Subject: A wood stove for older houses

Hello,

We supply heating to owners of older country houses. We want a freestanding wood-burning stove on legs, traditional in look, with a window on the fire. Plan on 2,000 a year.

One load should give 6 kW for three hours. Our customers' logs are cut to 500 mm, and we want 20 mm to spare in length. It must pass the current smoke test, with no part that has to be renewed to keep it clean. The glass should stay clear. One control sets the air: it moves with under 10 N and stays where it is put. The door opens at least 100 degrees. Ash comes out every few days, without shovelling it through the door, and embers that drop at the door should land on the stove.

It may take up 750 mm in width and 700 mm in depth, with the air control pulled out, and 800 mm in height. It connects at the top to the male end of standard 6 inch stove pipe, on chimneys that draw about 12 Pa. Hearths are up to 10 mm out of level. We want it approved for standing 300 mm from timber walls. Two people carry it in, so 130 kg at most.

Expect 500 N of chimney and pots on top, 150 N on the door handle with the door shut or open, 150 N on whatever catches the embers, and 100 N on a stuck air control.

It should cost us no more than 650 dollars, packed.

The maker will be an ordinary stove works that cuts, presses, folds, welds, machines and finishes metal. Foundries, forges, enamellers, platers, wire formers and refractory suppliers are within reach.

Regards

**Design reasoning**

**Fitting the fire into the space**

1. *Fuel.* 6 kW for 3 h is 18 kWh. At 4 kWh/kg and 75% efficiency that is 6 kg of wood, or 0.024 m³ at 500 kg/m³ and half packed. A pile 500 x 297 x 165 mm holds 0.0245 m³, so on these guesses it just suffices, to be proved with a weighed load.

2. *Logs lie across.* Laid front to back, they need 520 mm, plus 60 for front ducts, 37 for brick and wall, 54 for the rear shield and its screws, and 171 for the pulled-out control: 842 mm against 700. Across, the body is 621 wide and 394 deep, with 544 between the air channels and 520.7 between the lips that hold the side bricks. A body 610 wide would leave 509.7 there, and a log only 9.7 to spare.

3. *Welded plate, iron only where the shape needs it.* A stove of cast plates needs about ten patterns and cemented joints. The price aim rules that out at 2,000 a year. One folded S235 wrapper, 4.76 thick, makes the back, sides and front returns. The floor is 6.35 and the top 7.94. If a 100 mm strip of top alone carried 500 N over 394 mm, it would see 49,000 / 1,051 = 47 MPa.

**Burning the smoke without a catalyst**

4. *Three air tubes.* A catalyst wears out, so heated air burns the smoke instead. It enters two 22 mm floor holes, rises in the rear corners, runs along side channels and leaves by 40 holes of 4 mm and 160 of 2.8 mm, 1,488 mm² in all. The floor holes total 760 mm², so they limit the flow.

5. *Room to grow.* I take the tubes to reach 750 °C, hence stainless 304. A 568 mm tube grows 568 x 0.000018 x 730 = 7.5 mm. Its end slot allows 8. The stainless baffle support, 534 wide between the channels, grows 7.0 in 10 mm of play.

6. *Baffle and lining.* A vermiculite board under a ceramic blanket sends the gas round its front edge before it reaches the flue. Twenty-one pumice bricks, 31.75 thick, are laid dry on the floor and against the walls, where welded lips hold them, so they can be changed. The middle back brick is 114.3 wide; with one of 101.6 the outer ones would end 1.3 short of the side lips. The baffle board stays 520.7 long, because a longer one is harder to bring in through the door opening. The blanket covers the 11.7 left at each end.

**One rod for the air**

7. *Damper under the floor.* A rod with 32 mm of stroke swings a plate across a floor opening and uncovers about 1,650 mm². At 12 Pa air moves at 4.5 m/s, so 4.5 x 0.6 x 0.00165 m² gives 16 m³/h before duct losses. That is about what 2 kg of wood an hour needs at double air. Shut, a 12 mm hole keeps the fire alive.

8. *Holding its setting.* Two nested wave washers press the plate to the floor with 60 N. With a friction coefficient of 0.2 at about 6.5 mm radius, on two faces, the rod needs 60 x 0.2 x 2 x 6.5 / 76 = 2 N.

9. *Past the glass.* The air goes under a sloping sill, up both front corners and down the pane from a box above the door.

**A door that seals and gets leaned on**

10. *Cast door.* An arched frame with a glass seat, gasket groove, hinge ears and handle boss would be many welded pieces, which warp. In ductile cast iron it is one.

11. *Latch.* A quarter turn swings a finger up a 14 degree ramp onto a flat land, so the gasket cannot push it back. The gasket is squeezed 3.1 of 12.7 mm. The M12 handle screws through the door, and one turn takes up 1.25 mm of wear.

12. *Hinges.* Turned open, the grip ends 613 mm from the hinge pins. 150 N there puts 92 Nm on the stop. A lug's root lies 20 mm further from the hand and carries 95 Nm. If one lug takes it all, its 12 x 12.7 root sees 311 MPa, so the lugs are S355.

**Ash, embers and the room**

13. *Plug instead of grate.* A grate would leak air under the fire. A bricked floor has one 76 mm ash hole with a lift-out plug, above a drawer that hangs between the leg supports.

14. *Ember shelf.* A folded trough stands 114 mm out. Between the trough and each end of the shelf is a gap of 16 mm, which would let embers through to the hearth. A folded strip closes it, and weld fills the last corner, under 5 mm. 150 N at its edge is 17 Nm; three M6 bolts, 12 mm above the bracket's lower edge, share 1.4 kN.

15. *Legs and shields.* Curved hollow legs suit casting. M10 feet give about 20 mm of levelling. A rear shield 47 mm off the body and side panels 14 mm off let room air rise behind them.

**How it is made**

- Firebox, ducts, shield, shelf, drawer: laser and press brake, then welded; stock gauges, inside bend radii of a thickness or more.
- Side panels: turret punched with one slot tool. Panels, corner ducts and risers each serve both sides.
- Door, in ductile iron, and legs, in grey iron: sand cast with draft and fillets, then drilled and tapped. The heavy handle boss and leg soles are fed by risers.
- Tubes: sawn, drilled and slotted, with all holes in one line.
- Latch, damper pin and bush: turned. Handle: threaded and bent. Grips: coiled spring wire, chromed.
- Bought: bricks, board, blanket, pane, gaskets, hinge pins, washers, levelling feet, fasteners.

**Order of assembly**

1. Weld floor, wrapper, lugs, ducts, front plates and channels; then top, collar and shield. Paint.
2. Through the door opening, stand the back bricks and tilt in support, baffle, blanket and weight, propped up until the tubes are in.
3. Tilt each tube into its right socket, slide it left onto its tooth and pin it.
4. Fit rod, damper and guide under the floor.
5. Screw on leg supports, legs and feet, then bolt on the shelf.
6. Lay side bricks, floor bricks and plug.
7. Glaze, gasket and hang the door.
8. Hook on the panels and slide in the drawer.

**Check against the brief**

- Space: met. 664 wide, 619 deep with the rod out, 712 high.
- Mass: met, 119 kg.
- Logs: met as drawn only. 544 is clear between the channels and 544 - 2 x 11.65 = 520.7 between the side lips, so a 500 mm log has 20.7 to spare. Welding may take no more than 0.7 of that, but at this size it can vary by 2, so the body must grow by 2 mm or the lips be welded to a 520 mm gauge.
- 6 kW for three hours, smoke, clear glass, 300 mm to timber: to be tested.
- No renewable part for clean smoke: there is no catalyst, but the life of tubes and baffle board in the flame is to be tested.
- Air control: about 2 N by working; force and holding to be tested hot.
- Door: met, 112 degrees.
- Ash: missed. It comes out without shovelling, and at 60 g a load (1% of the wood) the pan's 9 litres last more than a few days, but the drawer has only a lip for a grip and needs both hands. Ash can hide live embers, so it must get a carrying handle that stays cool. Still to be worked out are a handle that lifts the full pan in balance and folds into the 19 mm between its rim and the rod guide, and a grip that a trial shows to stay cool. The model below lacks this handle, and must not be released without it.
- Embers: met. The trough lies below the door, and a strip closes the gap at each of its ends.
- Flue: met; 153 bore, holes for three screws.
- Levelling: met, about 20 mm for the 10 asked.
- 500 N on top: met at the plate, 47 MPa where S235 at 400 °C bears about 100; the legs then carry about 420 N each on average, the rear ones more under the chimney, to be proved by test.
- 150 N on the handle, shut: met cold against the keeper, where the latch finger sees about 150 of S235's 235 MPa; hot, mild steel is weaker, so that is to be tested. Turned the other way, the finger stops against a corner duct; that is to be tested. Open: to be tested. The lug itself holds cold, 311 MPa against 355; its weld and the wrapper around it are still to be worked out for the same 95 Nm. One iron ear alone, loaded at the spindle, is estimated at 130 MPa, and 210 in its slot's sharp corner; the grip's end adds a quarter. Shared by two ears, it halves. But one may touch first, and at 210 x 1.25 = 263 MPa common grey iron, good for about 200, would break. So the door is cast in ductile iron, which costs more. It yields at about 250 MPa and breaks at about 400, so that corner may give a little, but holds cold.
- 150 N on the shelf: bolts met, about 0.5 kN each, or some 1.5 kN on one end bolt with the load at a corner, where an M6 of class 8.8 bears 11.6; the sheet is to be tested.
- 100 N on the air control: guide met, 17 MPa against 235; fork and pin to be tested.
- 650 dollars: not costed; parts, work and packing must be priced before release. Two casting patterns, shared left and right parts and stock gauges serve it.

Also open: the side lips lap the outer back bricks by only about 5 mm. After play and warp, an estimated 1.3 mm of gasket squeeze is left. The pane's tape has 0.5 mm a side in its cast seat. The corner ducts only butt against the top, and the coil grips hold by their pinch alone. So the seat must be widened or ground to size, the ducts' tops sealed, the gasket leak-tested hot, the lap tried with the narrowest bricks, and the grips pulled at their loads or pinned.

design.py (build123d, millimetres) builds the pieces and their assembly, and ends with product, the parts list, where each made piece names the folder of its shop programs. Its other words: bodies: what moves as one, the first standing still; joins: how the copies of a body hold; joints: a tree, each at 0 in the pose drawn; after: joints that move first; holds_by: the pair that keeps a setting, or hand, or load; loose: taken away before the rest moves; flexible: thin and springy; stops: copies that meet at the end of a range; loops: pins that close a linkage; order: each copy with the way it comes from, and how far; show: about six seconds of the product at work; comes_out: pulls right out; along: threaded on before the wire is fixed; in_place: wound, tied or threaded where it sits; carries: the load of its use; yearly: how many are made in a year; spec: the ratings, loads, sizes and flows of such a product. Part 1 of 2:

FILE: design.py
"""Wood-burning stove on cast legs. The firebox's front face is y = 0; heights named _Z are above the hearth."""
import math

from build123d import *


# Steel gauges
TOP_T, FLOOR_T, PLATE, DUCT, SHEET, SKIN = 7.94, 6.35, 4.76, 3.04, 1.9, 1.21
M4, M6, M10, M12 = 4, 6, 10, 12
M4_CLEAR, M6_CLEAR = 4.5, 6.6

# Firebox
STAND_OFF, LEG_H = 10, 249
BODY_W, BODY_D, BODY_H, BODY_R = 621, 394, 406, 12.7
BODY_Z = STAND_OFF + LEG_H
FLOOR_Z = BODY_Z + DUCT  # its underside
BED_Z = FLOOR_Z + FLOOR_T
TOP_Z = BODY_Z + BODY_H
WALL_X, BACK_Y = BODY_W / 2 - PLATE, BODY_D - PLATE
OPENING_W, OPENING_Z, LINTEL_Z, APRON_Z = 444, 350, 574, 236  # behind the door and the shelf
TOP_W, TOP_FRONT, TOP_BEND, TOP_BACK, TOP_DROOP, TOP_CORNER = 662, -36, -6, 411, 15, 12.7
FLUE_Y, FLUE_BORE, FLUE_HOLE, FLUE_NOTCH = 278, 153, 142, 10  # takes the male end of 6 inch stove pipe, and the notch its seam
COLLAR_H, COLLAR_SCREWS, COLLAR_SCREW_D, COLLAR_SCREW_DOWN, COLLAR_SEAM = 39, (60, 180, 300), 4, 7, 0.5

# Air ducts
DUCT_X, DUCT_Y = 250, 60
DUCT_WINDOW = [(0, 14), (36, 14), (36, 36), (0, 72)]  # from the front plate and from either end
SILL = [(-6, 94.4), (DUCT_Y - DUCT / 2, 30.4), (DUCT_Y - DUCT / 2, 0)]  # above the bed
WASH = [(-4, -114), (DUCT_Y - DUCT / 2, -37), (DUCT_Y - DUCT / 2, -10), (PLATE, -10)]  # below the top
TONGUE_W = 440
FIREBOX_W, CHANNEL_Z = 544, 492  # leaves 520.7 between the side lips, for 500 mm logs
RISER_D, RISER_Z, RISER_INLET = 34, 500, 22  # from the back wall; its top, where the channel's web stands on it
FEED_X, FEED_Y = 288, 371  # the holes that feed the risers keep clear of the floor's edge
TUBE_D, TUBE_WALL, TUBE_L, SOCKET_D, SOCKET_TILT = 25.4, 1.5, 568, 26, 2.5
TUBE_Y, TUBE_Z, TUBE_PITCH, RAKE, JET_DIP = 131, 575, 105, 9, 20
JET_SPAN, FRONT_JETS, REAR_JETS = 500, (40, 4), (80, 2.8)  # count, diameter
TOOTH_W, TOOTH_L, NOTCH_W, NOTCH_L = 4, 3, 4.76, 19  # the notch lets a hot tube grow 8 mm
COTTER_HOLE, COTTER_D = 3.2, 2.9  # ISO 1234
COTTER_X = (FIREBOX_W - COTTER_D) / 2

# Lining
BRICK_T, BRICK_L, BRICK_W, NARROW_W, PLUG_BRICK_W, BACK_BRICK_W = 31.75, 203.2, 101.6, 76.2, 127, 114.3
SHORT_L, LONG_L, BRICK_GAP, BRICK_Y = 38.1, 133.35, 2.5, 69
LIP_Z, LIP_UP, LIP_DOWN, LIP_FLARE = 490, 28, 27, 19
SIDE_LIP_L, SIDE_LIP_Y = 214, 245  # their rear ends stand before the two outer back bricks
REAR_LIP_L = 160  # laps the three middle back bricks, and the two on top
SPACER_W, SPACER_D, SPACER_Z, SPACER_H = 96, BRICK_T + 2, 484, 76
BAFFLE, BLANKET, WEIGHT_D = (520.7, 228.6, 31.75), (596.9, 266.7, 12.7), 150
BAFFLE_FRONT, BLANKET_FRONT, WEIGHT_AT = -4.6, -13, 112  # along the slope from the front tube; the blanket presses on the back wall
BAFFLE_TOP = TUBE_D / 2 + BAFFLE[2]  # flush with the channels' tops, so that the blanket seals the gaps beside the board
SUPPORT_L, SUPPORT_FOOT, SUPPORT_PLAY = 590, 30, 5  # the play to each channel lets the hot support grow
ASH_Y, ASH_HOLE, ASH_R, PLUG_LID, PLUG_PLAY = 162, 76, 8, 100, 3.5
LOOP_D, LOOP_HOLE, LOOP_W, LOOP_H, LOOP_R = 5, 5.3, 44, 32, 8

# Door; its own heights are from its lower edge
DOOR_W, DOOR_H, DOOR_T, DOOR_Z, DOOR_GAP = 500, 292, 32, 330, 2
DOOR_ARCH, DOOR_CORNER, DOOR_ROUND, WINDOW_ROUND, ROOT_R, DRAFT = 1000, 18, 15, 3.5, 2, 1.5
STILE_X, STILE_H, STILE_STEP, STILE_IN = -222, 230, 4, 0.5  # the hinge stile lies a little lower
WINDOW_W, WINDOW_FOOT_W, WINDOW_UP, WINDOW_H, WINDOW_CORNER = 401, 391, 44.5, 203, 12
GLASS_W, GLASS_H, GLASS_T, GLASS_UP, GLASS_ROOM = 425.5, 223, 5, 34.5, 2
TAPE_T, TAPE_LAP, TAPE_SQUEEZE = 1.5, 8, 0.6
RIM, LEDGE_DEEP, GROOVE_IN, GROOVE_W = 21, 18, 6, 7.5
ROPE_W, ROPE_T, ROPE_SQUEEZE = 6.35, 12.7, 3.1  # the gasket stands on edge in its groove
GROOVE_DEEP = ROPE_T - ROPE_SQUEEZE - DOOR_GAP
SEAT_DEEP = LEDGE_DEEP + GLASS_T + 2 * TAPE_T - TAPE_SQUEEZE
RETAINER_L, RETAINER_W, RETAINER_IN, RETAINER_SCREW_IN, RETAINER_PITCH = 410, 18, 23.5, 28, 124
RETAINER_THREAD = 8
HINGE_X, HINGE_Y, HINGE_Z, HINGE_PITCH = -261, -19, 409, 129
EAR_OUT, EAR_IN, EAR_BACK, EAR_R, EAR_H, SKIRT_H = 15, 36, 6, 6, 12, 27
EAR_SLOT, EAR_CHEEK, SKIRT_T, SKIRT_OUT, SLOT_IN, LUG_ROOM = 15, 7, 7.9, 14, 13, 1.5
PIN_D, PIN_L, PIN_HOLE, PIN_HEAD_D, PIN_HEAD_H, CLIP_GROOVE, CLIP_T = 8, 38, 8.3, 14, 5.5, 6, 0.7
LUG_R, LUG_T, LUG_FOOT = 7, 12.7, (0, 12)  # the foot leans away, to let the door swing wide
CLIP_DOWN = EAR_H + EAR_SLOT + EAR_CHEEK + 1.5
MORTISE_PLAY = 0.3  # lugs and hooks pass through the wrapper and are welded from inside
HANDLE_X, HANDLE_Z, HANDLE_OUT, HANDLE_REACH, HANDLE_SLANT, HANDLE_DROP, HANDLE_R = 224, 472, -67.5, 40, 30, 70, 15
HANDLE_IN, HANDLE_THREAD, M12_PITCH, BOSS_H = 26, 62, 1.25, 36  # whole turns of the fine thread set the gasket's squeeze
LATCH_Y, LATCH_BALL, LATCH_TAIL, FINGER_D, FINGER_L, LATCH_BORE, LATCH_PIN = 17, 18, 8, 10, 33, 12.1, (4, 18)
LATCH_NOTCH, KEEPER_UP, KEEPER_LAND, KEEPER_LEAD, KEEPER_RAMP, KEEPER_D = (26, 28), 17, 6, 20, 14, 10
GRIP_DOWN, GRIP_WIRE, PINCH = 34, 4, 0.15  # a coil's neck is tighter than its rod, and is twisted on
GRIP = [*[(4.4 * k, (M12 + GRIP_WIRE - PINCH) / 2) for k in range(4)], (17.6, 8.5), (23, 10), (29, 12), (35, 14.5), (41, 17), (47, 19),
        (53, 20.5), (59, 21.5), (65, 22), (71, 21.5), (77, 20.5), (82.5, 18.5), (87.5, 15.5), (92, 11.5)]  # each turn: depth, radius

# Air control
ROD_D, ROD_HOLE, ROD_X, ROD_Z, ROD_FRONT, ROD_L, ROD_CHAMFER, STROKE = 6.35, 6.8, 145, 245, -126, 250, 0.5, 32
KNOB_Y, KNOB_WIRE = -112, 2
KNOB = [*[(2.2 * k, (ROD_D + KNOB_WIRE - PINCH) / 2) for k in range(3)], (6.6, 4.5), (9, 6), (11.5, 8), (14, 9.5), (16.5, 10), (19, 10), (21.5, 9), (24, 7.5), (26, 5)]
PIVOT, DAMPER_SHUT, DAMPER_ARM, BLEED_D, BLEED_AT = (85, 51), 9.5, 76, 12, 95
DAMPER = [(-123, 25), (0, 16), (88, 11)]  # half outline
INLET_NEAR, INLET_FAR = 55, 118
WAVE_D, WAVE_BORE, WAVE_T, WAVE_H = 16, 10.2, 0.2, 0.8  # 1.23 high when free; two nested press with 60 N
BUSH_D, BUSH_BORE, BUSH_H, BUSH_HOLE = 10, 6.4, SHEET + WAVE_H + WAVE_T, 10.3  # the bolt is tightened on the bush
PEG_D, PEG_HOLE, PEG_BODY, PEG_HEAD, PEG_PLAY = 6, 6.2, 12, 2, 0.3
FORK_SLOT, FORK_L, FORK_W, FORK_TONGUE = 6.5, 33, 28, 12
GUIDE_W, GUIDE_FOOT, GUIDE_DROP, GUIDE_SCREWS = 48, 32, 27, (28, 21)  # screws: apart, behind the face
PEG_X = PIVOT[0] + DAMPER_ARM * math.cos(math.radians(DAMPER_SHUT))
PEG_Y = PIVOT[1] + DAMPER_ARM * math.sin(math.radians(DAMPER_SHUT))
PEG_NECK = ROD_Z + ROD_D / 2 - (FLOOR_Z - SHEET)  # the fork's underside, from the damper's
GUIDE_Y = PEG_Y + FORK_W / 2

# Ash shelf; its sections are the inside face, above the firebox's lower edge
SHELF_W, SHELF_D, TROUGH_W, TROUGH_UP, TROUGH_FLARE = 496, 114, 408, 8, 15
SHELF_NOSE = [(0, 0), (0, 13), (10.5, 23.5), (26, 23.5)]  # in from the front and from each end
TROUGH = [(-74, TROUGH_UP), (-29, TROUGH_UP), (-15, 22), (0, 22)]
BRACKET_D, BRACKET_Z, SHELF_SCREW_Z, SHELF_SCREW_PITCH = 66, 241, 253, 178
STRIP_IN, STRIP_OUT, STRIP_L, STRIP_FOOT, STRIP_Y = 202, 232, 61, 40, -51  # closes the gap at each end of the trough

# Shield and side panels
SHIELD_W, SHIELD_Y, SHIELD_LIP, SHIELD_LEAN, SHIELD_CORNER = 593, 443, 53, 30, 6
BLOWER, BLOWER_UP, STAT_D, STAT_AT, SLIT, BRIDGE, PILOT_D = (220, 100), 100, 60, (-178, 300), 2, 3, 3.7  # knockouts
PANEL_X, PANEL_H, PANEL_FRONT, PANEL_BEND, PANEL_BACK, PANEL_STEP_X, PANEL_END_X, PANEL_FLANGE = 326, 397, 18, 37, 400, 303.5, 275.5, 14
VENTS, VENT_PITCH, VENT_Y, VENT_W, VENT_L, VENT_ROWS = 13, 24.3, 214, 6.35, 51, 310
PANEL_SCREW_X, PANEL_SCREW_PITCH, PANEL_SCREW_CLEAR = 284.5, 184, 5.5
PANEL_RETURN, HOOK_Y, HOOK_PITCH, HOOK_OUT, HOOK_FOOT, HOOK_NOSE, HOOK_GAP = 37, 31, 280, 6, 20, 7, 1.8  # each panel hangs on two hooks
HOOK_ZS = [BODY_Z + (PANEL_H + s * HOOK_PITCH + VENT_L) / 2 - 1.1 for s in (-1, 1)]

# Legs; each row: height, outer faces and inner edges from the leg's inner corner, radius of the knee
LEG_X, LEG_Y, LEG_MID_Y = 218, 113, 204
TOE = [(0, 98, 77, 2), (32, 114, 73, 2)]
SHIN = [TOE[1], (50, 104, 69, 2), (70, 97, 69, 2), (92, 98, 70, 3), (120, 104, 66, 9), (148, 111, 57, 15), (174, 115, 41, 20),
        (192, 113, 24, 20), (206, 106, 0, 19), (228, 87, 0, 15), (LEG_H, 58, 0, 10)]
LEG_TAPER = 5  # each face falls away from the knee
LEG_LEAN, GATE_FLAT = 24, 5  # how it lies in the mould
LEG_WALL, LEG_PAD, LEG_SOLE, HEEL, LEG_SCREWS, LEVELLER_AT = 5.5, 11.1, 17, 9, (14, 38), 87
LEVELLER_D, LEVELLER_H, LEVELLER_L = 33, 5, 38
RUNNER_L, RUNNER_X, RUNNER_IN, RUNNER_OUT, RUNNER_Z = 346, 214, 189, 274, 214
RUNNER_LEAD, CATCH, CATCH_IN = (6, 18), (12, 20), 67  # the lead-in at each end; the notch for the drawer's pawl, and how far in it lies

# Ash drawer; its section is the inside face, from the runners' top
DRAWER_W, DRAWER_SEAM, DRAWER_HANG_X, DRAWER_STOP = 374, 20, 208, 10
DRAWER = [(9, -11), (9, 2), (33, 2), (96, -92), (334, -113), (334, -4)]
KICKER_Z, KICKER_H = -8.5, 26  # the back wall reaches under both runners
PAWL_X, PAWL_W, PAWL_ROOT, PAWL_L, PAWL_RISE = 188, 9, 6, 13, 30  # a tab on each kicker leans forward
TAIL_FLAT, TAIL_L, TAIL_RISE = 14, 18, 25  # each flange ends in a ski that finds its runner

# Travels
DOOR_SWING, HANDLE_SWING, HANDLE_FREE, PLUG_LIFT, BRICK_SLANT = 112, 224, 90, 60, 34.3
DAMPER_SWING = DAMPER_SHUT - math.degrees(math.asin((PEG_Y - STROKE - PIVOT[1]) / DAMPER_ARM))

CORNER = (Align.MIN, Align.MIN)
STANDING = (Align.CENTER, Align.CENTER, Align.MIN)
RAKED = Pos(0, TUBE_Y, TUBE_Z) * Rot(X=-RAKE)  # the plane of the tubes
SOCKETS = [(0, -SHEET), (TUBE_PITCH, 0), (2 * TUBE_PITCH, 0)]  # in that plane; the baffle support lies on the front tube
QUADRANTS = [(1, 1, 0), (-1, 1, 90), (-1, -1, 180), (1, -1, 270)]
LEG_HOLES = [(sx * (LEG_X + s), sy * (LEG_Y + s)) for sx, sy, _ in QUADRANTS for s in LEG_SCREWS]
GUIDE_HOLES = [(s * GUIDE_SCREWS[0] / 2, GUIDE_SCREWS[1]) for s in (-1, 1)]
GUIDE_TAPS = [(ROD_X + x, GUIDE_Y + y) for x, y in GUIDE_HOLES]
FLOOR_TAPS = [PIVOT, *[(x, LEG_MID_Y + y) for x, y in LEG_HOLES]]
SHELF_SCREW_XS = [k * SHELF_SCREW_PITCH for k in (-1, 0, 1)]
PANEL_SCREW_ZS = [k * PANEL_SCREW_PITCH for k in (-1, 0, 1)]
RETAINER_XS = [(k - 1.5) * RETAINER_PITCH for k in range(4)]
LOWER_SCREWS = [(x, RETAINER_SCREW_IN) for x in RETAINER_XS]
UPPER_SCREWS = [(x, DOOR_H - DOOR_ARCH + math.sqrt((DOOR_ARCH - RETAINER_SCREW_IN) ** 2 - x * x)) for x in RETAINER_XS]
BRICK_PITCH, NARROW_X = BRICK_W + BRICK_GAP, (PLUG_BRICK_W + BRICK_L) / 2 + BRICK_GAP
FLOOR_XS = [s * ((PLUG_BRICK_W + BRICK_W) / 2 + BRICK_GAP + k * BRICK_PITCH) for s in (-1, 1) for k in (0, 1)]
BACK_XS = [s * ((BACK_BRICK_W + BRICK_W) / 2 + BRICK_GAP + k * BRICK_PITCH) for s, k in ((-1, 1), (-1, 0), (1, 0), (1, 1))]  # beside the wide brick
SIDE_YS = [BRICK_Y + k * BRICK_PITCH + width / 2 for k, width in enumerate((BRICK_W, BRICK_W, NARROW_W))]
EARS = [HINGE_Z - DOOR_Z + k * HINGE_PITCH for k in (0, 1)]


def polar(length, degrees):
    return Vector(length, 0).rotate(Axis.Z, degrees)


def beside(points, distance):
    """A polyline moved to its left."""
    points = [Vector(p) for p in points]
    lefts = [(b - a).normalized().rotate(Axis.Z, 90) for a, b in zip(points, points[1:])]
    return [p + (m + n) * distance / (1 + m.dot(n)) for p, m, n in zip(points, lefts[:1] + lefts, lefts + lefts[-1:])]


def section(points, t, r=None):
    """A bent sheet seen along its bends, from its middle line; the inside radius is r, or one thickness."""
    with BuildSketch() as sketch:
        with BuildLine():
            FilletPolyline(points, radius=(r or t) + t / 2)
        trace(line_width=t)
    return sketch.sketch


def flange(start, end, out, up, t, height, mitres=(0, 0)):
    """A square flange on the edge start-end of a sheet's inner face, which runs `out`; it stands `height` over the outer face."""
    start, end, out, up = Vector(start), Vector(end), Vector(out).normalized(), Vector(up).normalized()
    along, flat = (end - start).normalized(), height - 2 * t
    back = [along * flat * math.tan(math.radians(m)) for m in mitres]
    root = (out + up) * t
    with BuildPart() as part:
        edge = Face(Wire.make_polygon([start, end, end - up * t, start - up * t]))
        revolve(edge, Axis(start + up * t, out.cross(up)), 90)
        leaf = Face(Wire.make_polygon([start + root, end + root, end + root + up * flat - back[1], start + root + up * flat + back[0]]))
        extrude(leaf, t, dir=out)
    return part.part


def slope_plane(tip, heel):
    """The middle plane of a sloping leg of a section in (y, z): origin at its tip, x across the stove, y toward the heel."""
    run = Vector(0, heel[0] - tip[0], heel[1] - tip[1])
    return Plane((0, *tip), x_dir=(1, 0, 0), z_dir=Vector(1, 0, 0).cross(run))


def arch(width, low, high, corner, foot=None):
    """An outline with straight foot and sides under an arch that is concentric with the door's."""
    radius = DOOR_ARCH - (DOOR_H - high)
    side = high - radius + math.sqrt(radius**2 - width**2 / 4)
    with BuildSketch() as sketch:
        with BuildLine():
            Polyline((-width / 2, side), (-(foot or width) / 2, low), ((foot or width) / 2, low), (width / 2, side))
            ThreePointArc((width / 2, side), (0, high), (-width / 2, side))
        make_face()
        fillet(sketch.vertices(), corner)
    return sketch.sketch


def door_outline(inset):
    return arch(DOOR_W - 2 * inset, inset, DOOR_H - inset, max(DOOR_CORNER - inset, 4))


def groove_outline(width):
    with BuildSketch() as sketch:
        add(door_outline(GROOVE_IN + (GROOVE_W - width) / 2))
        add(door_outline(GROOVE_IN + (GROOVE_W + width) / 2), mode=Mode.SUBTRACT)
    return sketch.sketch


def glass_outline(outset):
    return arch(GLASS_W + 2 * outset, GLASS_UP - outset, GLASS_UP + GLASS_H + outset, 3 + max(outset, 0))


# ---- Firebox

def make_wrapper():
    x, front, back = (BODY_W - PLATE) / 2, PLATE / 2, BODY_D - PLATE / 2
    with BuildPart() as part:
        with BuildSketch():
            add(section([(OPENING_W / 2, front), (x, front), (x, back), (-x, back), (-x, front), (-OPENING_W / 2, front)], PLATE, BODY_R - PLATE))
        extrude(amount=BODY_H)
        with BuildSketch(Plane.XZ):
            with Locations((HANDLE_X, HANDLE_Z - BODY_Z)):  # lets the latch pass
                RectangleRounded(*LATCH_NOTCH, 2)
            with Locations(*[(HINGE_X + sum(LUG_FOOT) / 2, DOOR_Z + z - LUG_T / 2 - BODY_Z) for z in EARS]):
                Rectangle(LUG_FOOT[1] - LUG_FOOT[0] + MORTISE_PLAY, LUG_T + MORTISE_PLAY)
        extrude(amount=-PLATE, mode=Mode.SUBTRACT)
        with BuildSketch(Plane.YZ), Locations(*[(HOOK_Y, z - HOOK_FOOT / 2 - BODY_Z) for z in HOOK_ZS]):
            Rectangle(PLATE + MORTISE_PLAY, HOOK_FOOT + MORTISE_PLAY)
        extrude(amount=BODY_W, both=True, mode=Mode.SUBTRACT)
    return part.part


def make_floor():
    with BuildPart() as part:
        with BuildSketch():
            with Locations((0, BODY_D / 2)):
                RectangleRounded(2 * WALL_X, BODY_D - 2 * PLATE, BODY_R - PLATE)
            with Locations((0, ASH_Y)):
                RectangleRounded(ASH_HOLE, ASH_HOLE, ASH_R, mode=Mode.SUBTRACT)
            with Locations((-FEED_X, FEED_Y), (FEED_X, FEED_Y)):
                Circle(RISER_INLET / 2, mode=Mode.SUBTRACT)
            with BuildSketch(mode=Mode.PRIVATE) as inlet:
                Polygon(*[polar(r, 180 + a) for r, a in ((INLET_NEAR, 0), (INLET_FAR, 0), (INLET_FAR, 2 * DAMPER_SHUT), (INLET_NEAR, 2 * DAMPER_SHUT))], align=None)
                fillet(inlet.vertices(), 3)
            with Locations(PIVOT):
                add(inlet.sketch, mode=Mode.SUBTRACT)
        extrude(amount=FLOOR_T)
        with Locations(*FLOOR_TAPS):
            Hole(M6 / 2)
        with Locations(*GUIDE_TAPS):
            Hole(M4 / 2)
    return part.part


def make_upper_front():
    with BuildPart() as part:
        with BuildSketch(Plane.XZ):
            Rectangle(OPENING_W, TOP_Z - LINTEL_Z, align=(Align.CENTER, Align.MIN))
        extrude(amount=-PLATE)
    return part.part


def make_lower_front():
    with BuildPart() as part:
        with BuildSketch(Plane.XZ) as plate:
            Rectangle(OPENING_W, OPENING_Z - APRON_Z, align=(Align.CENTER, Align.MIN))
            fillet(plate.vertices().group_by(Axis.Y)[0], 6)
            with Locations((ROD_X, ROD_Z - APRON_Z)):
                Circle(ROD_HOLE / 2, mode=Mode.SUBTRACT)
            with Locations(*[(x, SHELF_SCREW_Z - APRON_Z) for x in SHELF_SCREW_XS]):
                Circle(M6_CLEAR / 2, mode=Mode.SUBTRACT)
        extrude(amount=-PLATE)
    return part.part


def make_top():
    heel = (TOP_BEND, TOP_T / 2)
    tip = (TOP_FRONT, TOP_T / 2 - (TOP_BEND - TOP_FRONT) * math.tan(math.radians(TOP_DROOP)))
    with BuildPart() as part:
        with BuildSketch(Plane.YZ):
            add(section([tip, heel, (TOP_BACK, TOP_T / 2)], TOP_T, 1.5 * TOP_T))
        extrude(amount=TOP_W / 2, both=True)
        fillet([e for e in part.edges() if abs(e.length - TOP_T) < 0.01 and (e.center().Y < TOP_FRONT + 1 or e.center().Y > TOP_BACK - 1)], TOP_CORNER)
        with BuildSketch(), Locations((0, FLUE_Y)):
            Circle(FLUE_HOLE / 2)
            SlotOverall(FLUE_BORE / 2, FLUE_NOTCH, rotation=90, align=(Align.MIN, Align.CENTER))
        extrude(amount=TOP_T, mode=Mode.SUBTRACT)
    return part.part

def make_collar():
    radius = FLUE_BORE / 2
    with BuildPart() as part:
        with BuildSketch(Plane.YZ), Locations((radius, 0)):
            Rectangle(DUCT, COLLAR_H, align=CORNER)
        revolve(axis=Axis.Z, revolution_arc=360 - math.degrees(COLLAR_SEAM / radius))
        with Locations(*[Rot(Z=a) * Pos(radius, 0, COLLAR_H - COLLAR_SCREW_DOWN) * Rot(Y=90) for a in COLLAR_SCREWS]):
            Cylinder(COLLAR_SCREW_D / 2, 4 * DUCT, mode=Mode.SUBTRACT)
    return part.part


def make_corner_duct():
    """Leads primary air from under the sill up to the air wash; turned over, it serves the other side."""
    half = (TOP_Z - BED_Z) / 2
    with BuildPart() as part:
        with BuildSketch():
            add(section([(DUCT / 2, PLATE), (DUCT / 2, DUCT_Y - DUCT / 2), (WALL_X - DUCT_X, DUCT_Y - DUCT / 2)], DUCT))
        extrude(amount=half, both=True)
        with BuildSketch(Plane.YZ):
            Polygon(*[(PLATE + y, z - half) for y, z in DUCT_WINDOW], align=None)
            mirror(about=Plane.XZ)
        extrude(amount=DUCT, mode=Mode.SUBTRACT)
    return part.part

def make_deflector(points):
    """A plate between the corner ducts, with a tongue that reaches through the door opening."""
    run = Vector(points[1]) - Vector(points[0])
    tongue = (PLATE - points[0][0]) * run.length / run.X + abs(run.Y / run.X) * DUCT / 2
    with BuildPart() as part:
        with BuildSketch(Plane.YZ):
            add(section(points, DUCT))
        extrude(amount=DUCT_X, both=True)
        with BuildSketch(slope_plane(*points[:2])), Locations(((DUCT_X + TONGUE_W / 2) / 2, 0), (-(DUCT_X + TONGUE_W / 2) / 2, 0)):
            Rectangle(DUCT_X - TONGUE_W / 2, 2 * tongue)
        extrude(amount=DUCT, both=True, mode=Mode.SUBTRACT)
    return part.part


def make_sill():
    return make_deflector(SILL)


def make_air_wash():
    return make_deflector(WASH)


def make_riser():
    """Closes a rear corner of the firebox, from the floor up into a channel; turned over, it serves the other side."""
    with BuildPart() as part:
        with BuildSketch():
            add(section(beside([(0, 0), (0, -RISER_D), (WALL_X - FIREBOX_W / 2, -RISER_D)], DUCT / 2), DUCT))
        extrude(amount=(RISER_Z - BED_Z) / 2, both=True)
    return part.part


def make_channel(side):
    """Carries secondary air from a riser to the tubes, and is seam welded all round. Origin: the plane of the tubes, on the face toward the fire."""
    front, back, low = DUCT_Y - TUBE_Y, BACK_Y - TUBE_Y, CHANNEL_Z - TUBE_Z + 2 * DUCT
    riser, step = back - RISER_D, RISER_Z - TUBE_Z
    rake, depth = math.radians(RAKE), WALL_X - FIREBOX_W / 2
    high = lambda y: (BAFFLE_TOP - 2 * DUCT) / math.cos(rake) - y * math.tan(rake)
    x, up, end = side * DUCT, (side, 0, 0), back - 2 * DUCT * math.sin(rake)
    with BuildPart() as part:
        with BuildSketch(Plane.YZ):
            Polygon((front, low), (riser, low), (riser, step), (back, step), (back, high(back)), (front, high(front)), align=None)
            with Locations(*[Vector(p).rotate(Axis.Z, -RAKE) for p in SOCKETS]):
                Circle(SOCKET_D / 2, mode=Mode.SUBTRACT)
                if side < 0:  # a tooth in each socket aims the jets
                    with PolarLocations(SOCKET_D / 2, 1, start_angle=180 + JET_DIP - RAKE):
                        Rectangle(2 * TOOTH_L, TOOTH_W)
                else:  # taller sockets let the tubes tilt in and out
                    with Locations((0, SOCKET_TILT / 2)):
                        SlotCenterToCenter(SOCKET_TILT, SOCKET_D, rotation=90, mode=Mode.SUBTRACT)
        extrude(amount=x)
        add(flange((x, front, low), (x, riser, low), (0, 0, -1), up, DUCT, depth))
        add(flange((x, front, high(front)), (x, end, high(end)), (0, math.sin(rake), math.cos(rake)), up, DUCT, depth))
        fillet(part.edges().group_by(lambda e: round(side * e.center().X, 2))[-1].sort_by(Axis.Y)[-1], BODY_R - PLATE)  # follows the wrapper's corner
    return part.part


def make_left_channel():
    return make_channel(-1)


def make_right_channel():
    return make_channel(1)


def make_lip(length):
    """Overlaps the wall bricks; its back is y = 0."""
    with BuildPart() as part:
        with BuildSketch(Plane.YZ):
            add(section(beside([(0, LIP_UP), (0, 0), polar(LIP_DOWN, -90 - LIP_FLARE)], -DUCT / 2), DUCT))
        extrude(amount=length / 2, both=True)
    return part.part


def make_side_lip():
    return make_lip(SIDE_LIP_L)


def make_rear_lip():
    return make_lip(REAR_LIP_L)


def make_rear_spacer():
    with BuildPart() as part:
        with BuildSketch(Plane.YZ):
            add(section(beside([(0, SPACER_H), (-SPACER_D, SPACER_H), (-SPACER_D, 0), (0, 0)], DUCT / 2), DUCT))
        extrude(amount=SPACER_W / 2, both=True)
    return part.part


def make_hinge_lug():
    touch = lambda p, way: polar(LUG_R, math.degrees(math.atan2(p[1], p[0]) + way * math.acos(LUG_R / math.hypot(*p))))
    with BuildPart() as part:
        with BuildSketch():
            with BuildLine():
                left, right = [(x, -HINGE_Y) for x in LUG_FOOT]
                nose = ThreePointArc(touch(left, 1), (0, -LUG_R), touch(right, -1))
                Polyline(nose @ 1, right, *[(x, PLATE - HINGE_Y) for x in LUG_FOOT[::-1]], left, nose @ 0)
            make_face()
        extrude(amount=-LUG_T)
        Hole(PIN_HOLE / 2)
    return part.part


def make_keeper():
    """The latch finger rides up the ramp onto a flat land, and stops at the origin."""
    r, front, duct = FINGER_D / 2, PLATE - LATCH_Y, DUCT_X - HANDLE_X
    tip = Vector(-KEEPER_LAND, -r) - polar(KEEPER_LEAD, KEEPER_RAMP)
    with BuildPart() as part:
        with BuildSketch():
            Polygon((tip.X, front), (duct, front), (duct, KEEPER_D), (r, KEEPER_D), (r, -r), (-KEEPER_LAND, -r), tip, align=None)
        extrude(amount=LUG_T)
    return part.part


# ---- Air tubes and baffle

def jet_xs(count):
    return [JET_SPAN * (k / (count - 1) - 0.5) for k in range(count)]


def make_tube(count, jet):
    with BuildPart() as part:
        with BuildSketch(Plane.YZ):
            Circle(TUBE_D / 2)
            Circle(TUBE_D / 2 - TUBE_WALL, mode=Mode.SUBTRACT)
        extrude(amount=TUBE_L / 2, both=True)
        with BuildSketch():
            with Locations(*[(x, 0) for x in jet_xs(count)]):
                Circle(jet / 2)
            with Locations((-TUBE_L / 2, 0)):
                SlotCenterToCenter(2 * NOTCH_L, NOTCH_W)
        extrude(amount=TUBE_D, mode=Mode.SUBTRACT)
        with Locations((COTTER_X, 0)):
            Hole(COTTER_HOLE / 2)
    return part.part


def make_front_tube():
    return make_tube(*FRONT_JETS)


def make_rear_tube():
    return make_tube(*REAR_JETS)


def make_baffle_support():
    """Its foot lies on the front tube, under the board; its ears lie on the channels. Origin: on the plane of the tubes, at the blanket's front edge."""
    half, foot = FIREBOX_W / 2 - SUPPORT_PLAY, TUBE_D / 2
    with BuildPart() as part:
        with BuildSketch(Plane.YZ):
            add(section(beside([(SUPPORT_FOOT, foot), (0, foot), (0, BAFFLE_TOP)], SHEET / 2), SHEET))
        extrude(amount=half, both=True)
        with BuildSketch(Plane.XZ), Locations((0, BAFFLE_TOP + BLANKET[2] / 2)):
            RectangleRounded(SUPPORT_L, BLANKET[2], 2)
        extrude(amount=SHEET)
    return part.part


def make_blanket_weight():
    with BuildPart() as part:
        Cylinder(WEIGHT_D / 2, TOP_T, align=STANDING)
    return part.part


def make_block(length, width, thickness=BRICK_T):
    with BuildPart() as part:
        Box(length, width, thickness, align=STANDING)
    return part.part


# ---- Ash plug

def make_plug_plate(size):
    with BuildPart() as part:
        with BuildSketch():
            RectangleRounded(size, size, ASH_R + (size - ASH_HOLE) / 2)
            with GridLocations(LOOP_W, 0, 2, 1):
                Circle(LOOP_HOLE / 2, mode=Mode.SUBTRACT)
        extrude(amount=PLATE)
    return part.part


def make_plug_lid():
    return make_plug_plate(PLUG_LID)


def make_plug_spigot():
    return make_plug_plate(ASH_HOLE - 2 * PLUG_PLAY)


def make_wire(path, d, coiled=False):
    with BuildPart() as part:
        with BuildSketch(Plane(path @ 0, z_dir=path % 0)):
            Circle(d / 2)
        sweep(path=path, is_frenet=coiled)
    return part.part


def loop_path():
    with BuildLine(Plane.XZ) as line:
        FilletPolyline((-LOOP_W / 2, 0), (-LOOP_W / 2, LOOP_H), (LOOP_W / 2, LOOP_H), (LOOP_W / 2, 0), radius=LOOP_R)
    return line.wire()


def make_plug_loop():
    return make_wire(loop_path(), LOOP_D)


# ---- Door. Origin: the middle of its lower back edge

def make_door_slab(inset, thickness):
    with BuildPart() as part:
        with BuildSketch(Plane.XZ):
            add(door_outline(inset))
        extrude(amount=thickness, taper=DRAFT)
        fillet(part.faces().sort_by(Axis.Y)[0].edges(), DOOR_ROUND)
    return part.part


def make_recess(outline, depth, taper=0):
    """Reaches forward from y = 0, with rounded roots."""
    with BuildPart() as part:
        with BuildSketch(Plane.XZ):
            add(outline)
        extrude(amount=depth, taper=taper)
        fillet(part.faces().sort_by(Axis.Y)[0].edges(), ROOT_R)
    return part.part


def make_door_casting():
    boss_x, stile, seam = GLASS_W / 2 + GLASS_ROOM, DOOR_T - STILE_STEP, Plane.YZ.offset(STILE_X)
    with BuildPart() as part:
        add(make_door_slab(0, DOOR_T).split(seam, Keep.TOP))
        add(make_door_slab(STILE_IN, stile).split(seam, Keep.BOTTOM))
        with BuildSketch(Plane.XY.offset(DOOR_CORNER)), Locations((STILE_X, -stile)):  # a fillet at the foot of the step
            Rectangle(ROOT_R, ROOT_R, align=(Align.MAX, Align.MAX))
            with Locations((-ROOT_R, -ROOT_R)):
                Circle(ROOT_R, mode=Mode.SUBTRACT)
        extrude(amount=STILE_H)
        for z in EARS:  # each ear straddles a lug; its skirt hides lug and clip, and lies flat on the lug's flank when the door is open
            with BuildSketch(Plane.XY.offset(z - SKIRT_H)) as ear:
                with Locations((HINGE_X, 0)):
                    Polygon((-EAR_OUT, -DOOR_T), (0, -DOOR_T), (EAR_IN, -stile), (EAR_IN, -EAR_BACK), (-EAR_OUT, -EAR_BACK), align=None)
                fillet(ear.vertices().group_by(Axis.X)[0], EAR_R)
            extrude(amount=SKIRT_H + EAR_H)
            with BuildSketch(*[Plane.XY.offset(top) for top in (z, z - EAR_SLOT - EAR_CHEEK)]), Locations((HINGE_X, 0)):
                Polygon((-2 * EAR_OUT, -DOOR_T), (-SKIRT_OUT, -DOOR_T), (-SKIRT_OUT, SKIRT_T - DOOR_T), (SLOT_IN, SKIRT_T - DOOR_T), (SLOT_IN, 0), (-2 * EAR_OUT, 0), align=None)
                with Locations((0, HINGE_Y + DOOR_GAP)):
                    Circle(LUG_R + LUG_ROOM)
            extrude(amount=-EAR_SLOT, mode=Mode.SUBTRACT)
        with BuildSketch(mode=Mode.PRIVATE) as pocket:  # leaves a boss for the handle
            add(door_outline(RIM))
            with Locations((boss_x - 1, HANDLE_Z - DOOR_Z)):
                RectangleRounded(2 * RIM, BOSS_H, 6, align=(Align.MIN, Align.CENTER), mode=Mode.SUBTRACT)
            fillet([v for v in pocket.vertices() if abs(v.X - DOOR_W / 2 + RIM) < 0.01 and abs(v.Y - HANDLE_Z + DOOR_Z) < BOSS_H], 4)
        add(make_recess(pocket.sketch, LEDGE_DEEP, DRAFT), mode=Mode.SUBTRACT)
        add(make_recess(glass_outline(GLASS_ROOM + SEAT_DEEP * math.tan(math.radians(DRAFT))), SEAT_DEEP, DRAFT), mode=Mode.SUBTRACT)
        add(make_recess(groove_outline(GROOVE_W), GROOVE_DEEP, DRAFT), mode=Mode.SUBTRACT)
        with BuildSketch(Plane.XZ.offset(DOOR_T)):
            add(arch(WINDOW_W, WINDOW_UP, WINDOW_UP + WINDOW_H, WINDOW_CORNER, WINDOW_FOOT_W))
        extrude(amount=SEAT_DEEP - DOOR_T, taper=DRAFT, mode=Mode.SUBTRACT)
        fillet(part.faces().group_by(Axis.Y)[0].sort_by(SortBy.AREA)[-1].inner_wires()[0].edges(), WINDOW_ROUND)
    return part.part


def make_door():
    with BuildPart() as part:
        add(make_door_casting())
        with Locations((HINGE_X, HINGE_Y + DOOR_GAP)):
            Hole(PIN_HOLE / 2, 2 * DOOR_H)
        with Locations(Plane.XZ), Locations((HANDLE_X, HANDLE_Z - DOOR_Z)):
            Hole(M12 / 2)
        with BuildSketch(Plane.XZ.offset(LEDGE_DEEP)), Locations(*LOWER_SCREWS, *UPPER_SCREWS):
            Circle(M4 / 2)
        extrude(amount=RETAINER_THREAD, mode=Mode.SUBTRACT)
    return part.part


def make_glass():
    with BuildPart() as part:
        with BuildSketch(Plane.XZ):
            add(glass_outline(0))
        extrude(amount=GLASS_T / 2, both=True)
    return part.part


def make_glass_gasket():
    with BuildPart() as part:
        with Locations((0, GLASS_T / 2 + TAPE_T)):
            add(make_recess(glass_outline(GLASS_ROOM), GLASS_T + 2 * TAPE_T))
        with BuildSketch(Plane.XZ):
            add(glass_outline(-TAPE_LAP))
        extrude(amount=GLASS_T, both=True, mode=Mode.SUBTRACT)
        add(make_glass(), mode=Mode.SUBTRACT)
    return part.part


def make_door_gasket():
    """Drawn at its free height: the shut door squeezes it by a quarter."""
    return make_recess(groove_outline(ROPE_W), ROPE_T)


def make_lower_retainer():
    with BuildPart() as part:
        with BuildSketch(Plane.XZ):
            with Locations((0, RETAINER_IN + RETAINER_W / 2)):
                RectangleRounded(RETAINER_L, RETAINER_W, 2)
            with Locations(*LOWER_SCREWS):
                Circle(M4_CLEAR / 2, mode=Mode.SUBTRACT)
        extrude(amount=-SKIN)
    return part.part


def make_upper_retainer():
    with BuildPart() as part:
        with BuildSketch(Plane.XZ) as strip:
            with Locations((0, DOOR_H - DOOR_ARCH)):
                Circle(DOOR_ARCH - RETAINER_IN)
                Circle(DOOR_ARCH - RETAINER_IN - RETAINER_W, mode=Mode.SUBTRACT)
            Rectangle(RETAINER_L, 2 * DOOR_H, mode=Mode.INTERSECT)
            fillet(strip.vertices(), 2)
            with Locations(*UPPER_SCREWS):
                Circle(M4_CLEAR / 2, mode=Mode.SUBTRACT)
        extrude(amount=-SKIN)
    return part.part


def handle_path():
    elbow = HANDLE_REACH * math.tan(math.radians(HANDLE_SLANT))
    with BuildLine() as line:
        FilletPolyline((0, HANDLE_IN, 0), (0, HANDLE_OUT, 0), (HANDLE_REACH, HANDLE_OUT, -elbow), (HANDLE_REACH, HANDLE_OUT, -HANDLE_DROP), radius=HANDLE_R)
    return line.wire()


def make_handle():
    with BuildPart() as part:
        add(make_wire(handle_path(), M12))
        with Locations((0, LATCH_Y, 0)):
            Cylinder(LATCH_PIN[0] / 2, 2 * M12, rotation=(0, 90, 0), mode=Mode.SUBTRACT)
    return part.part


def make_latch():
    r, ball = FINGER_D / 2, LATCH_BALL / 2
    neck = math.sqrt(ball**2 - r**2)
    with BuildPart() as part:
        with BuildSketch(Plane.XZ):
            with BuildLine():
                Polyline((r, neck), (r, FINGER_L - 1), (r - 1, FINGER_L), (0, FINGER_L), (0, -LATCH_TAIL), (ball, -LATCH_TAIL), (ball, 0))
                RadiusArc((ball, 0), (r, neck), -ball)
            make_face()
        revolve(axis=Axis.Z)
        Cylinder(LATCH_BORE / 2, 2 * LATCH_BALL, rotation=(90, 0, 0), mode=Mode.SUBTRACT)
        Cylinder(LATCH_PIN[0] / 2, 2 * LATCH_BALL, rotation=(0, 90, 0), mode=Mode.SUBTRACT)
    return part.part


def half_turns(turns):
    """A coil as half turns, each from one (depth, radius) to the next."""
    rows = [row for a, b in zip(turns, turns[1:]) for row in (a, [(u + v) / 2 for u, v in zip(a, b)])] + turns[-1:]
    return list(zip(rows, rows[1:]))


def coil_path(turns, steps=6):
    points = [(polar((r + s) / 2, -180 * k / steps) + ((r - s) / 2, 0, -d - (e - d) * k / steps)).rotate(Axis.Z, 180 * n)
              for n, ((d, r), (e, s)) in enumerate(half_turns(turns)) for k in range(steps)]
    return Edge.make_spline([*points, Vector(turns[-1][1], 0, -turns[-1][0])])


def make_door_grip():
    return make_wire(coil_path(GRIP), GRIP_WIRE, coiled=True)


# ---- Air control

def make_air_grip():
    return make_wire(coil_path(KNOB), KNOB_WIRE, coiled=True)


def make_air_rod():
    with BuildPart() as part:
        Cylinder(ROD_D / 2, ROD_L, align=STANDING)
        chamfer(part.edges().filter_by(GeomType.CIRCLE), ROD_CHAMFER)
    return part.part


def make_fork():
    """Origin: the rod's axis, abreast of the slot. The tongue stops it at the front plate, its back edge at the guide."""
    left, right, half, nose = -FORK_TONGUE / 2, FORK_L - FORK_TONGUE / 2, FORK_W / 2, PLATE + STROKE - PEG_Y
    with BuildPart() as part:
        with BuildSketch() as plate:
            Polygon((left, nose), (-left, nose), (-left, -half), (right, -half), (right, half), (left, half), align=None)
            fillet(plate.vertices(), 2)
            with Locations((right, 0)):
                SlotCenterToCenter(2 * (right - PEG_X + ROD_X + 2.5), FORK_SLOT, mode=Mode.SUBTRACT)
        extrude(amount=DUCT)
    return part.part


def make_rod_guide():
    with BuildPart() as part:
        with BuildSketch(Plane.YZ):
            add(section(beside([(GUIDE_FOOT, 0), (0, 0), (0, -GUIDE_DROP)], DUCT / 2), DUCT))
        extrude(amount=GUIDE_W / 2, both=True)
        with Locations(*GUIDE_HOLES):
            Hole(M4_CLEAR / 2)
        with Locations(Plane.XZ), Locations((0, ROD_Z - FLOOR_Z)):
            Hole(ROD_HOLE / 2)
    return part.part


def make_damper():
    with BuildPart() as part:
        with BuildSketch() as plate:
            Polygon(*[(x, -y) for x, y in DAMPER], *DAMPER[::-1], align=None)
            fillet([v for v in plate.vertices() if abs(v.X) > 1], 3)
            Circle(BUSH_HOLE / 2, mode=Mode.SUBTRACT)
            with Locations((DAMPER_ARM, 0)):
                Circle(PEG_HOLE / 2, mode=Mode.SUBTRACT)
            with Locations((-BLEED_AT, 0)):
                Circle(BLEED_D / 2, mode=Mode.SUBTRACT)
        extrude(amount=-SHEET)
    return part.part


def make_damper_pin():
    """Its neck runs in the fork and keeps the rod from turning. Origin: the shoulder under the damper."""
    low = PEG_NECK - PEG_PLAY
    with BuildPart() as part:
        with Locations((0, 0, low - PEG_HEAD)):
            Cylinder(PEG_BODY / 2, PEG_HEAD - low, align=STANDING)
        with Locations((0, 0, low)):
            add(make_ring(2 * PEG_BODY, PEG_D, DUCT + 2 * PEG_PLAY), mode=Mode.SUBTRACT)
        Cylinder(PEG_D / 2, SHEET - PEG_PLAY, align=STANDING)
    return part.part


def make_ring(outside, bore, thickness):
    with BuildPart() as part:
        Cylinder(outside / 2, thickness, align=STANDING)
        Hole(bore / 2)
    return part.part

def make_damper_bush():
    return make_ring(BUSH_D, BUSH_BORE, BUSH_H)


# ---- Ash shelf

def make_shelf_strip(plane, points, plan):
    """The inside face is drawn through points and trimmed to a plan; the metal stands square on it, so mitres open outward."""
    with BuildLine(plane) as line:
        FilletPolyline(points, radius=2 * SHEET)
    with BuildPart(mode=Mode.PRIVATE) as trim:
        with BuildSketch():
            Polygon(*plan, align=None)
        extrude(amount=SHELF_D, both=True)
    with BuildPart() as part:
        for edge in line.wire().order_edges():
            face = Face.extrude(edge.moved(Pos(plane.z_dir * -SHELF_W)), plane.z_dir * 2 * SHELF_W).intersect(trim.part).faces()[0]
            left = plane.z_dir.cross(edge % 0.5)
            thicken(face, math.copysign(SHEET, face.normal_at().dot(left)))
    return part.part


def make_shelf():
    x, y, mitre = SHELF_W / 2 - SHEET, SHEET - SHELF_D, (SHELF_W - TROUGH_W) / 2 - SHEET
    end, (rise, _), (ledge, _) = TROUGH_W / 2, *TROUGH[1:3]
    half = [(x, y - 1), (x, y), (end, y + mitre), (end, rise - 2), (end + TROUGH_FLARE, ledge - 2), (end + TROUGH_FLARE, 1)]
    return make_shelf_strip(Plane.YZ, [(y + d, z) for d, z in SHELF_NOSE] + TROUGH, half + [(-a, b) for a, b in half[::-1]])

def make_left_shelf_end():
    x, y = SHEET - SHELF_W / 2, SHEET - SHELF_D
    return make_shelf_strip(Plane.XZ, [(x + d, z) for d, z in SHELF_NOSE], [(x - 1, y), (x, y), (x - y, 0), (x - 1, 0)])


def make_right_shelf_end():
    return mirror(make_left_shelf_end(), Plane.YZ)


def make_ember_strip():
    """Stands in the trough and reaches under the shelf's end; turned round, it serves the other side. Origin: the shelf's middle, abreast of the strip's."""
    low, high = TROUGH_UP + SHEET, SHELF_NOSE[-1][1]
    with BuildPart() as part:
        with BuildSketch(Plane.XZ):
            add(section([(STRIP_OUT, high - SHEET / 2), (STRIP_IN, high - SHEET / 2), (STRIP_IN, low)], SHEET))
        extrude(amount=STRIP_L / 2, both=True)
        with BuildSketch(Plane.YZ):  # the foot's ends follow the trough's slopes
            Polygon((STRIP_FOOT / 2, low - 1), (STRIP_L, low - 1), (STRIP_L, high - SHEET), (STRIP_L / 2 + 0.5, high - SHEET), (STRIP_FOOT / 2, low), align=None)
            mirror(about=Plane.YZ)
        extrude(amount=SHELF_W, mode=Mode.SUBTRACT)
    return part.part


def make_shelf_bracket():
    x = TROUGH_W / 2 - 2
    with BuildPart() as part:
        with BuildSketch():
            add(section(beside([(x, -BRACKET_D), (x, 0), (-x, 0), (-x, -BRACKET_D)], DUCT / 2), DUCT))
        extrude(amount=BODY_Z + TROUGH_UP - BRACKET_Z)
        with BuildSketch(Plane.XZ):
            with Locations(*[(x, SHELF_SCREW_Z - BRACKET_Z) for x in SHELF_SCREW_XS]):
                Circle(M6_CLEAR / 2)
            with Locations((ROD_X, 0)):
                SlotCenterToCenter(2 * (ROD_Z - BRACKET_Z), 2 * ROD_HOLE, rotation=90)
        extrude(amount=DUCT, mode=Mode.SUBTRACT)
    return part.part


# ---- Shields

def make_shield():
    """Origin: the middle of its lower back edge."""
    half, heel = SHIELD_W / 2 - 2 * SHEET, Vector(-SHEET / 2, BODY_H)
    tip = heel + polar(SHIELD_LIP, 90 + SHIELD_LEAN)
    with BuildPart() as part:
        with BuildSketch(Plane.YZ):
            add(section([(-SHEET / 2, 0), heel, tip], SHEET))
        extrude(amount=half, both=True)
        fillet(part.edges().filter_by(lambda e: abs(e.length - SHEET) < 0.01).group_by(Axis.Z)[-1], SHIELD_CORNER)
        for side in (-1, 1):
            add(flange((side * half, -SHEET, 0), (side * half, -SHEET, BODY_H - 2 * SHEET), (side, 0, 0), (0, -1, 0), SHEET, SHIELD_Y - BODY_D))
        with BuildSketch(Plane.XZ):
            with Locations((0, BLOWER_UP)):  # knockouts for a blower and its thermostat, each on two bridges
                RectangleRounded(*BLOWER, 2 * SLIT)
                RectangleRounded(BLOWER[0] - 2 * SLIT, BLOWER[1] - 2 * SLIT, SLIT, mode=Mode.SUBTRACT)
                Rectangle(BLOWER[0], BRIDGE, mode=Mode.SUBTRACT)
                with GridLocations(BLOWER[0] + 24, BLOWER[1] - 36, 2, 2):
                    Circle(PILOT_D / 2)
            with Locations(STAT_AT):
                Circle(STAT_D / 2)
                Circle(STAT_D / 2 - SLIT, mode=Mode.SUBTRACT)
                Rectangle(STAT_D + SLIT, BRIDGE, mode=Mode.SUBTRACT)
                with GridLocations(STAT_D, STAT_D, 2, 2):
                    Circle(PILOT_D / 2)
            with Locations((0, PANEL_H / 2)), GridLocations(2 * PANEL_SCREW_X, PANEL_SCREW_PITCH, 2, 3):
                Circle(PILOT_D / 2)
        extrude(amount=SHEET, mode=Mode.SUBTRACT)
    return part.part


def make_side_panel():
    """Symmetric about its mid height, so that it serves both sides. Its outer face is x = 0."""
    wall, step, half, end = BODY_W / 2 - PANEL_X, PANEL_STEP_X - PANEL_X, PANEL_H / 2 - 2 * SKIN, SHIELD_Y + SKIN
    face = [(wall, PANEL_RETURN), (wall, PANEL_FRONT), (0, PANEL_BEND), (0, PANEL_BACK), (step, PANEL_BACK), (step, end), (PANEL_END_X - PANEL_X, end)]
    with BuildPart() as part:
        with BuildSketch():
            add(section(beside(face, SKIN / 2), SKIN))
        extrude(amount=half, both=True)
        for side in (-1, 1):
            add(flange((-SKIN, PANEL_BEND + 4, side * half), (-SKIN, PANEL_BACK - 6, side * half), (0, 0, side), (-1, 0, 0), SKIN, PANEL_FLANGE))
        with BuildSketch(Plane.YZ), Locations((VENT_Y, 0)), GridLocations(VENT_PITCH, VENT_ROWS, VENTS, 2):
            SlotOverall(VENT_L, VENT_W, rotation=90)
        extrude(amount=-SKIN, mode=Mode.SUBTRACT)
        with BuildSketch(Plane.YZ.offset(wall)), Locations((HOOK_Y, 0)), GridLocations(0, HOOK_PITCH, 1, 2):
            SlotOverall(VENT_L, VENT_W, rotation=90)
        extrude(amount=SKIN, mode=Mode.SUBTRACT)
        with BuildSketch(Plane.XZ.offset(-SHIELD_Y)), Locations(*[(PANEL_SCREW_X - PANEL_X, z) for z in PANEL_SCREW_ZS]):
            Circle(PANEL_SCREW_CLEAR / 2)
        extrude(amount=-SKIN, mode=Mode.SUBTRACT)
    return part.part


def make_panel_hook():
    """Origin: on the firebox's side, at the step that carries the panel."""
    with BuildPart() as part:
        with BuildSketch(Plane.XZ):
            Polygon((-PLATE, -HOOK_FOOT), (HOOK_OUT, -HOOK_FOOT), (HOOK_OUT, HOOK_NOSE), (2 * HOOK_GAP, HOOK_NOSE),
                    (HOOK_GAP, HOOK_NOSE / 2), (HOOK_GAP, 0), (-PLATE, 0), align=None)
        extrude(amount=PLATE / 2, both=True)
    return part.part


# ---- Legs and drawer

def leg_section(z, outer, radius):
    edge = outer - (outer + 10) * math.tan(math.radians(LEG_TAPER))
    with BuildSketch(Plane.XY.offset(z)) as sketch:
        Polygon((-10, -10), (edge, -10), (outer, outer), (-10, edge), align=None)
        fillet(sketch.vertices().sort_by(lambda v: v.X + v.Y)[-1], radius)
    return sketch.sketch.face()


def make_leg_hollow():
    slopes = [(b[1] - a[1]) / (b[0] - a[0]) for a, b in zip(SHIN[:1] + SHIN, SHIN[1:] + SHIN[-1:])]
    rows = [(z, outer - LEG_WALL * math.hypot(1, slope), max(r - LEG_WALL, 4)) for (z, outer, _, r), slope in zip(SHIN, slopes)]
    with BuildPart() as part:
        loft([leg_section(*row) for row in rows])
        loft([leg_section(LEG_SOLE, rows[0][1] - (SHIN[0][0] - LEG_SOLE) / 2, 4), leg_section(*rows[0])])
        split(bisect_by=Plane.XY.offset(LEG_H - LEG_PAD), keep=Keep.BOTTOM)
        ends = part.edges().group_by(Axis.Z)
        fillet([e for e in ends[0] + ends[-1] if min(e.center().X, e.center().Y) > 0], ROOT_R)
    return part.part


def make_leg_body():
    """Origin: under its inner corner; the knee points to +x +y."""
    edge = [(inner, z) for z, _, inner, _ in TOE[:1] + SHIN[:-2]]
    with BuildPart() as part:
        for rows in (TOE, SHIN):
            loft([leg_section(z, outer, r) for z, outer, _, r in rows])
        for plane in (Plane.XZ, Plane.YZ):
            with BuildSketch(plane):
                with BuildLine():
                    Spline(edge)
                    Polyline(edge[-1], (0, LEG_H), (-20, LEG_H), (-20, 0), edge[0])
                make_face()
            extrude(amount=LEG_H, both=True, mode=Mode.SUBTRACT)
        with Locations(Pos(LEVELLER_AT, LEVELLER_AT) * Rot(Z=45) * Pos(X=-HEEL)):
            Box(2 * HEEL, 4 * HEEL, LEG_SOLE, align=(Align.MAX, Align.CENTER, Align.MIN), mode=Mode.SUBTRACT)
        gate = Vector(1, 1, 0).normalized() * -math.sin(math.radians(LEG_LEAN)) + (0, 0, math.cos(math.radians(LEG_LEAN)))
        split(bisect_by=Plane(Vector(0, 0, LEG_H) - gate * GATE_FLAT, z_dir=gate), keep=Keep.BOTTOM)  # a flat for the ingate
    return part.part


def make_leg():
    """A shell of angle section, open toward the stove's middle."""
    with BuildPart() as part:
        add(make_leg_body())
        add(make_leg_hollow(), mode=Mode.SUBTRACT)
        with Locations(*[(s, s, LEG_H) for s in LEG_SCREWS]):
            Hole(M6_CLEAR / 2, LEG_PAD)
        with Locations((LEVELLER_AT, LEVELLER_AT)):
            Hole(M10 / 2, LEG_SOLE)
    return part.part


def make_leg_support():
    """Lies between the legs and the floor; its lower flange is the drawer's runner. Origin: the stove's middle, on its underside."""
    low = RUNNER_Z - BODY_Z - DUCT
    with BuildPart() as part:
        with BuildSketch(Plane.XZ):
            add(section(beside([(RUNNER_IN, low), (RUNNER_X, low), (RUNNER_X, 0), (RUNNER_OUT, 0)], DUCT / 2), DUCT))
        extrude(amount=RUNNER_L / 2, both=True)
        with Locations(*[(x, y) for x, y in LEG_HOLES if x > 0]):
            Hole(M6_CLEAR / 2)
        with BuildSketch(Plane.XY.offset(low)):
            with Locations((RUNNER_IN, RUNNER_L / 2)):
                Polygon((0, 0), (0, -RUNNER_LEAD[1]), (RUNNER_LEAD[0], 0), align=None)
                with Locations((0, -CATCH_IN)):
                    RectangleRounded(2 * CATCH[0], CATCH[1], 2)
            mirror(about=Plane.XZ)
        extrude(amount=DUCT, mode=Mode.SUBTRACT)
    return part.part


def drawer_seams():
    """Where the pan's side flanges stand: start, end, inward normal and mitres, on the front, bottom and back."""
    points = [Vector(p) for p in DRAWER[2:]]
    ways = [(b - a).normalized() for a, b in zip(points, points[1:])]
    mitres = [0, *[a.get_angle(b) / 2 for a, b in zip(ways, ways[1:])], 0]
    starts = [points[0] + ways[0] * 22, *[p + w * 3 for p, w in zip(points[1:], ways[1:])]]
    ends = [*[p - w * 3 for p, w in zip(points[1:-1], ways)], Vector(points[-1].X, KICKER_Z - KICKER_H - 3)]
    return [(a, b, w.rotate(Axis.Z, 90), m) for a, b, w, m in zip(starts, ends, ways, zip(mitres, mitres[1:]))]
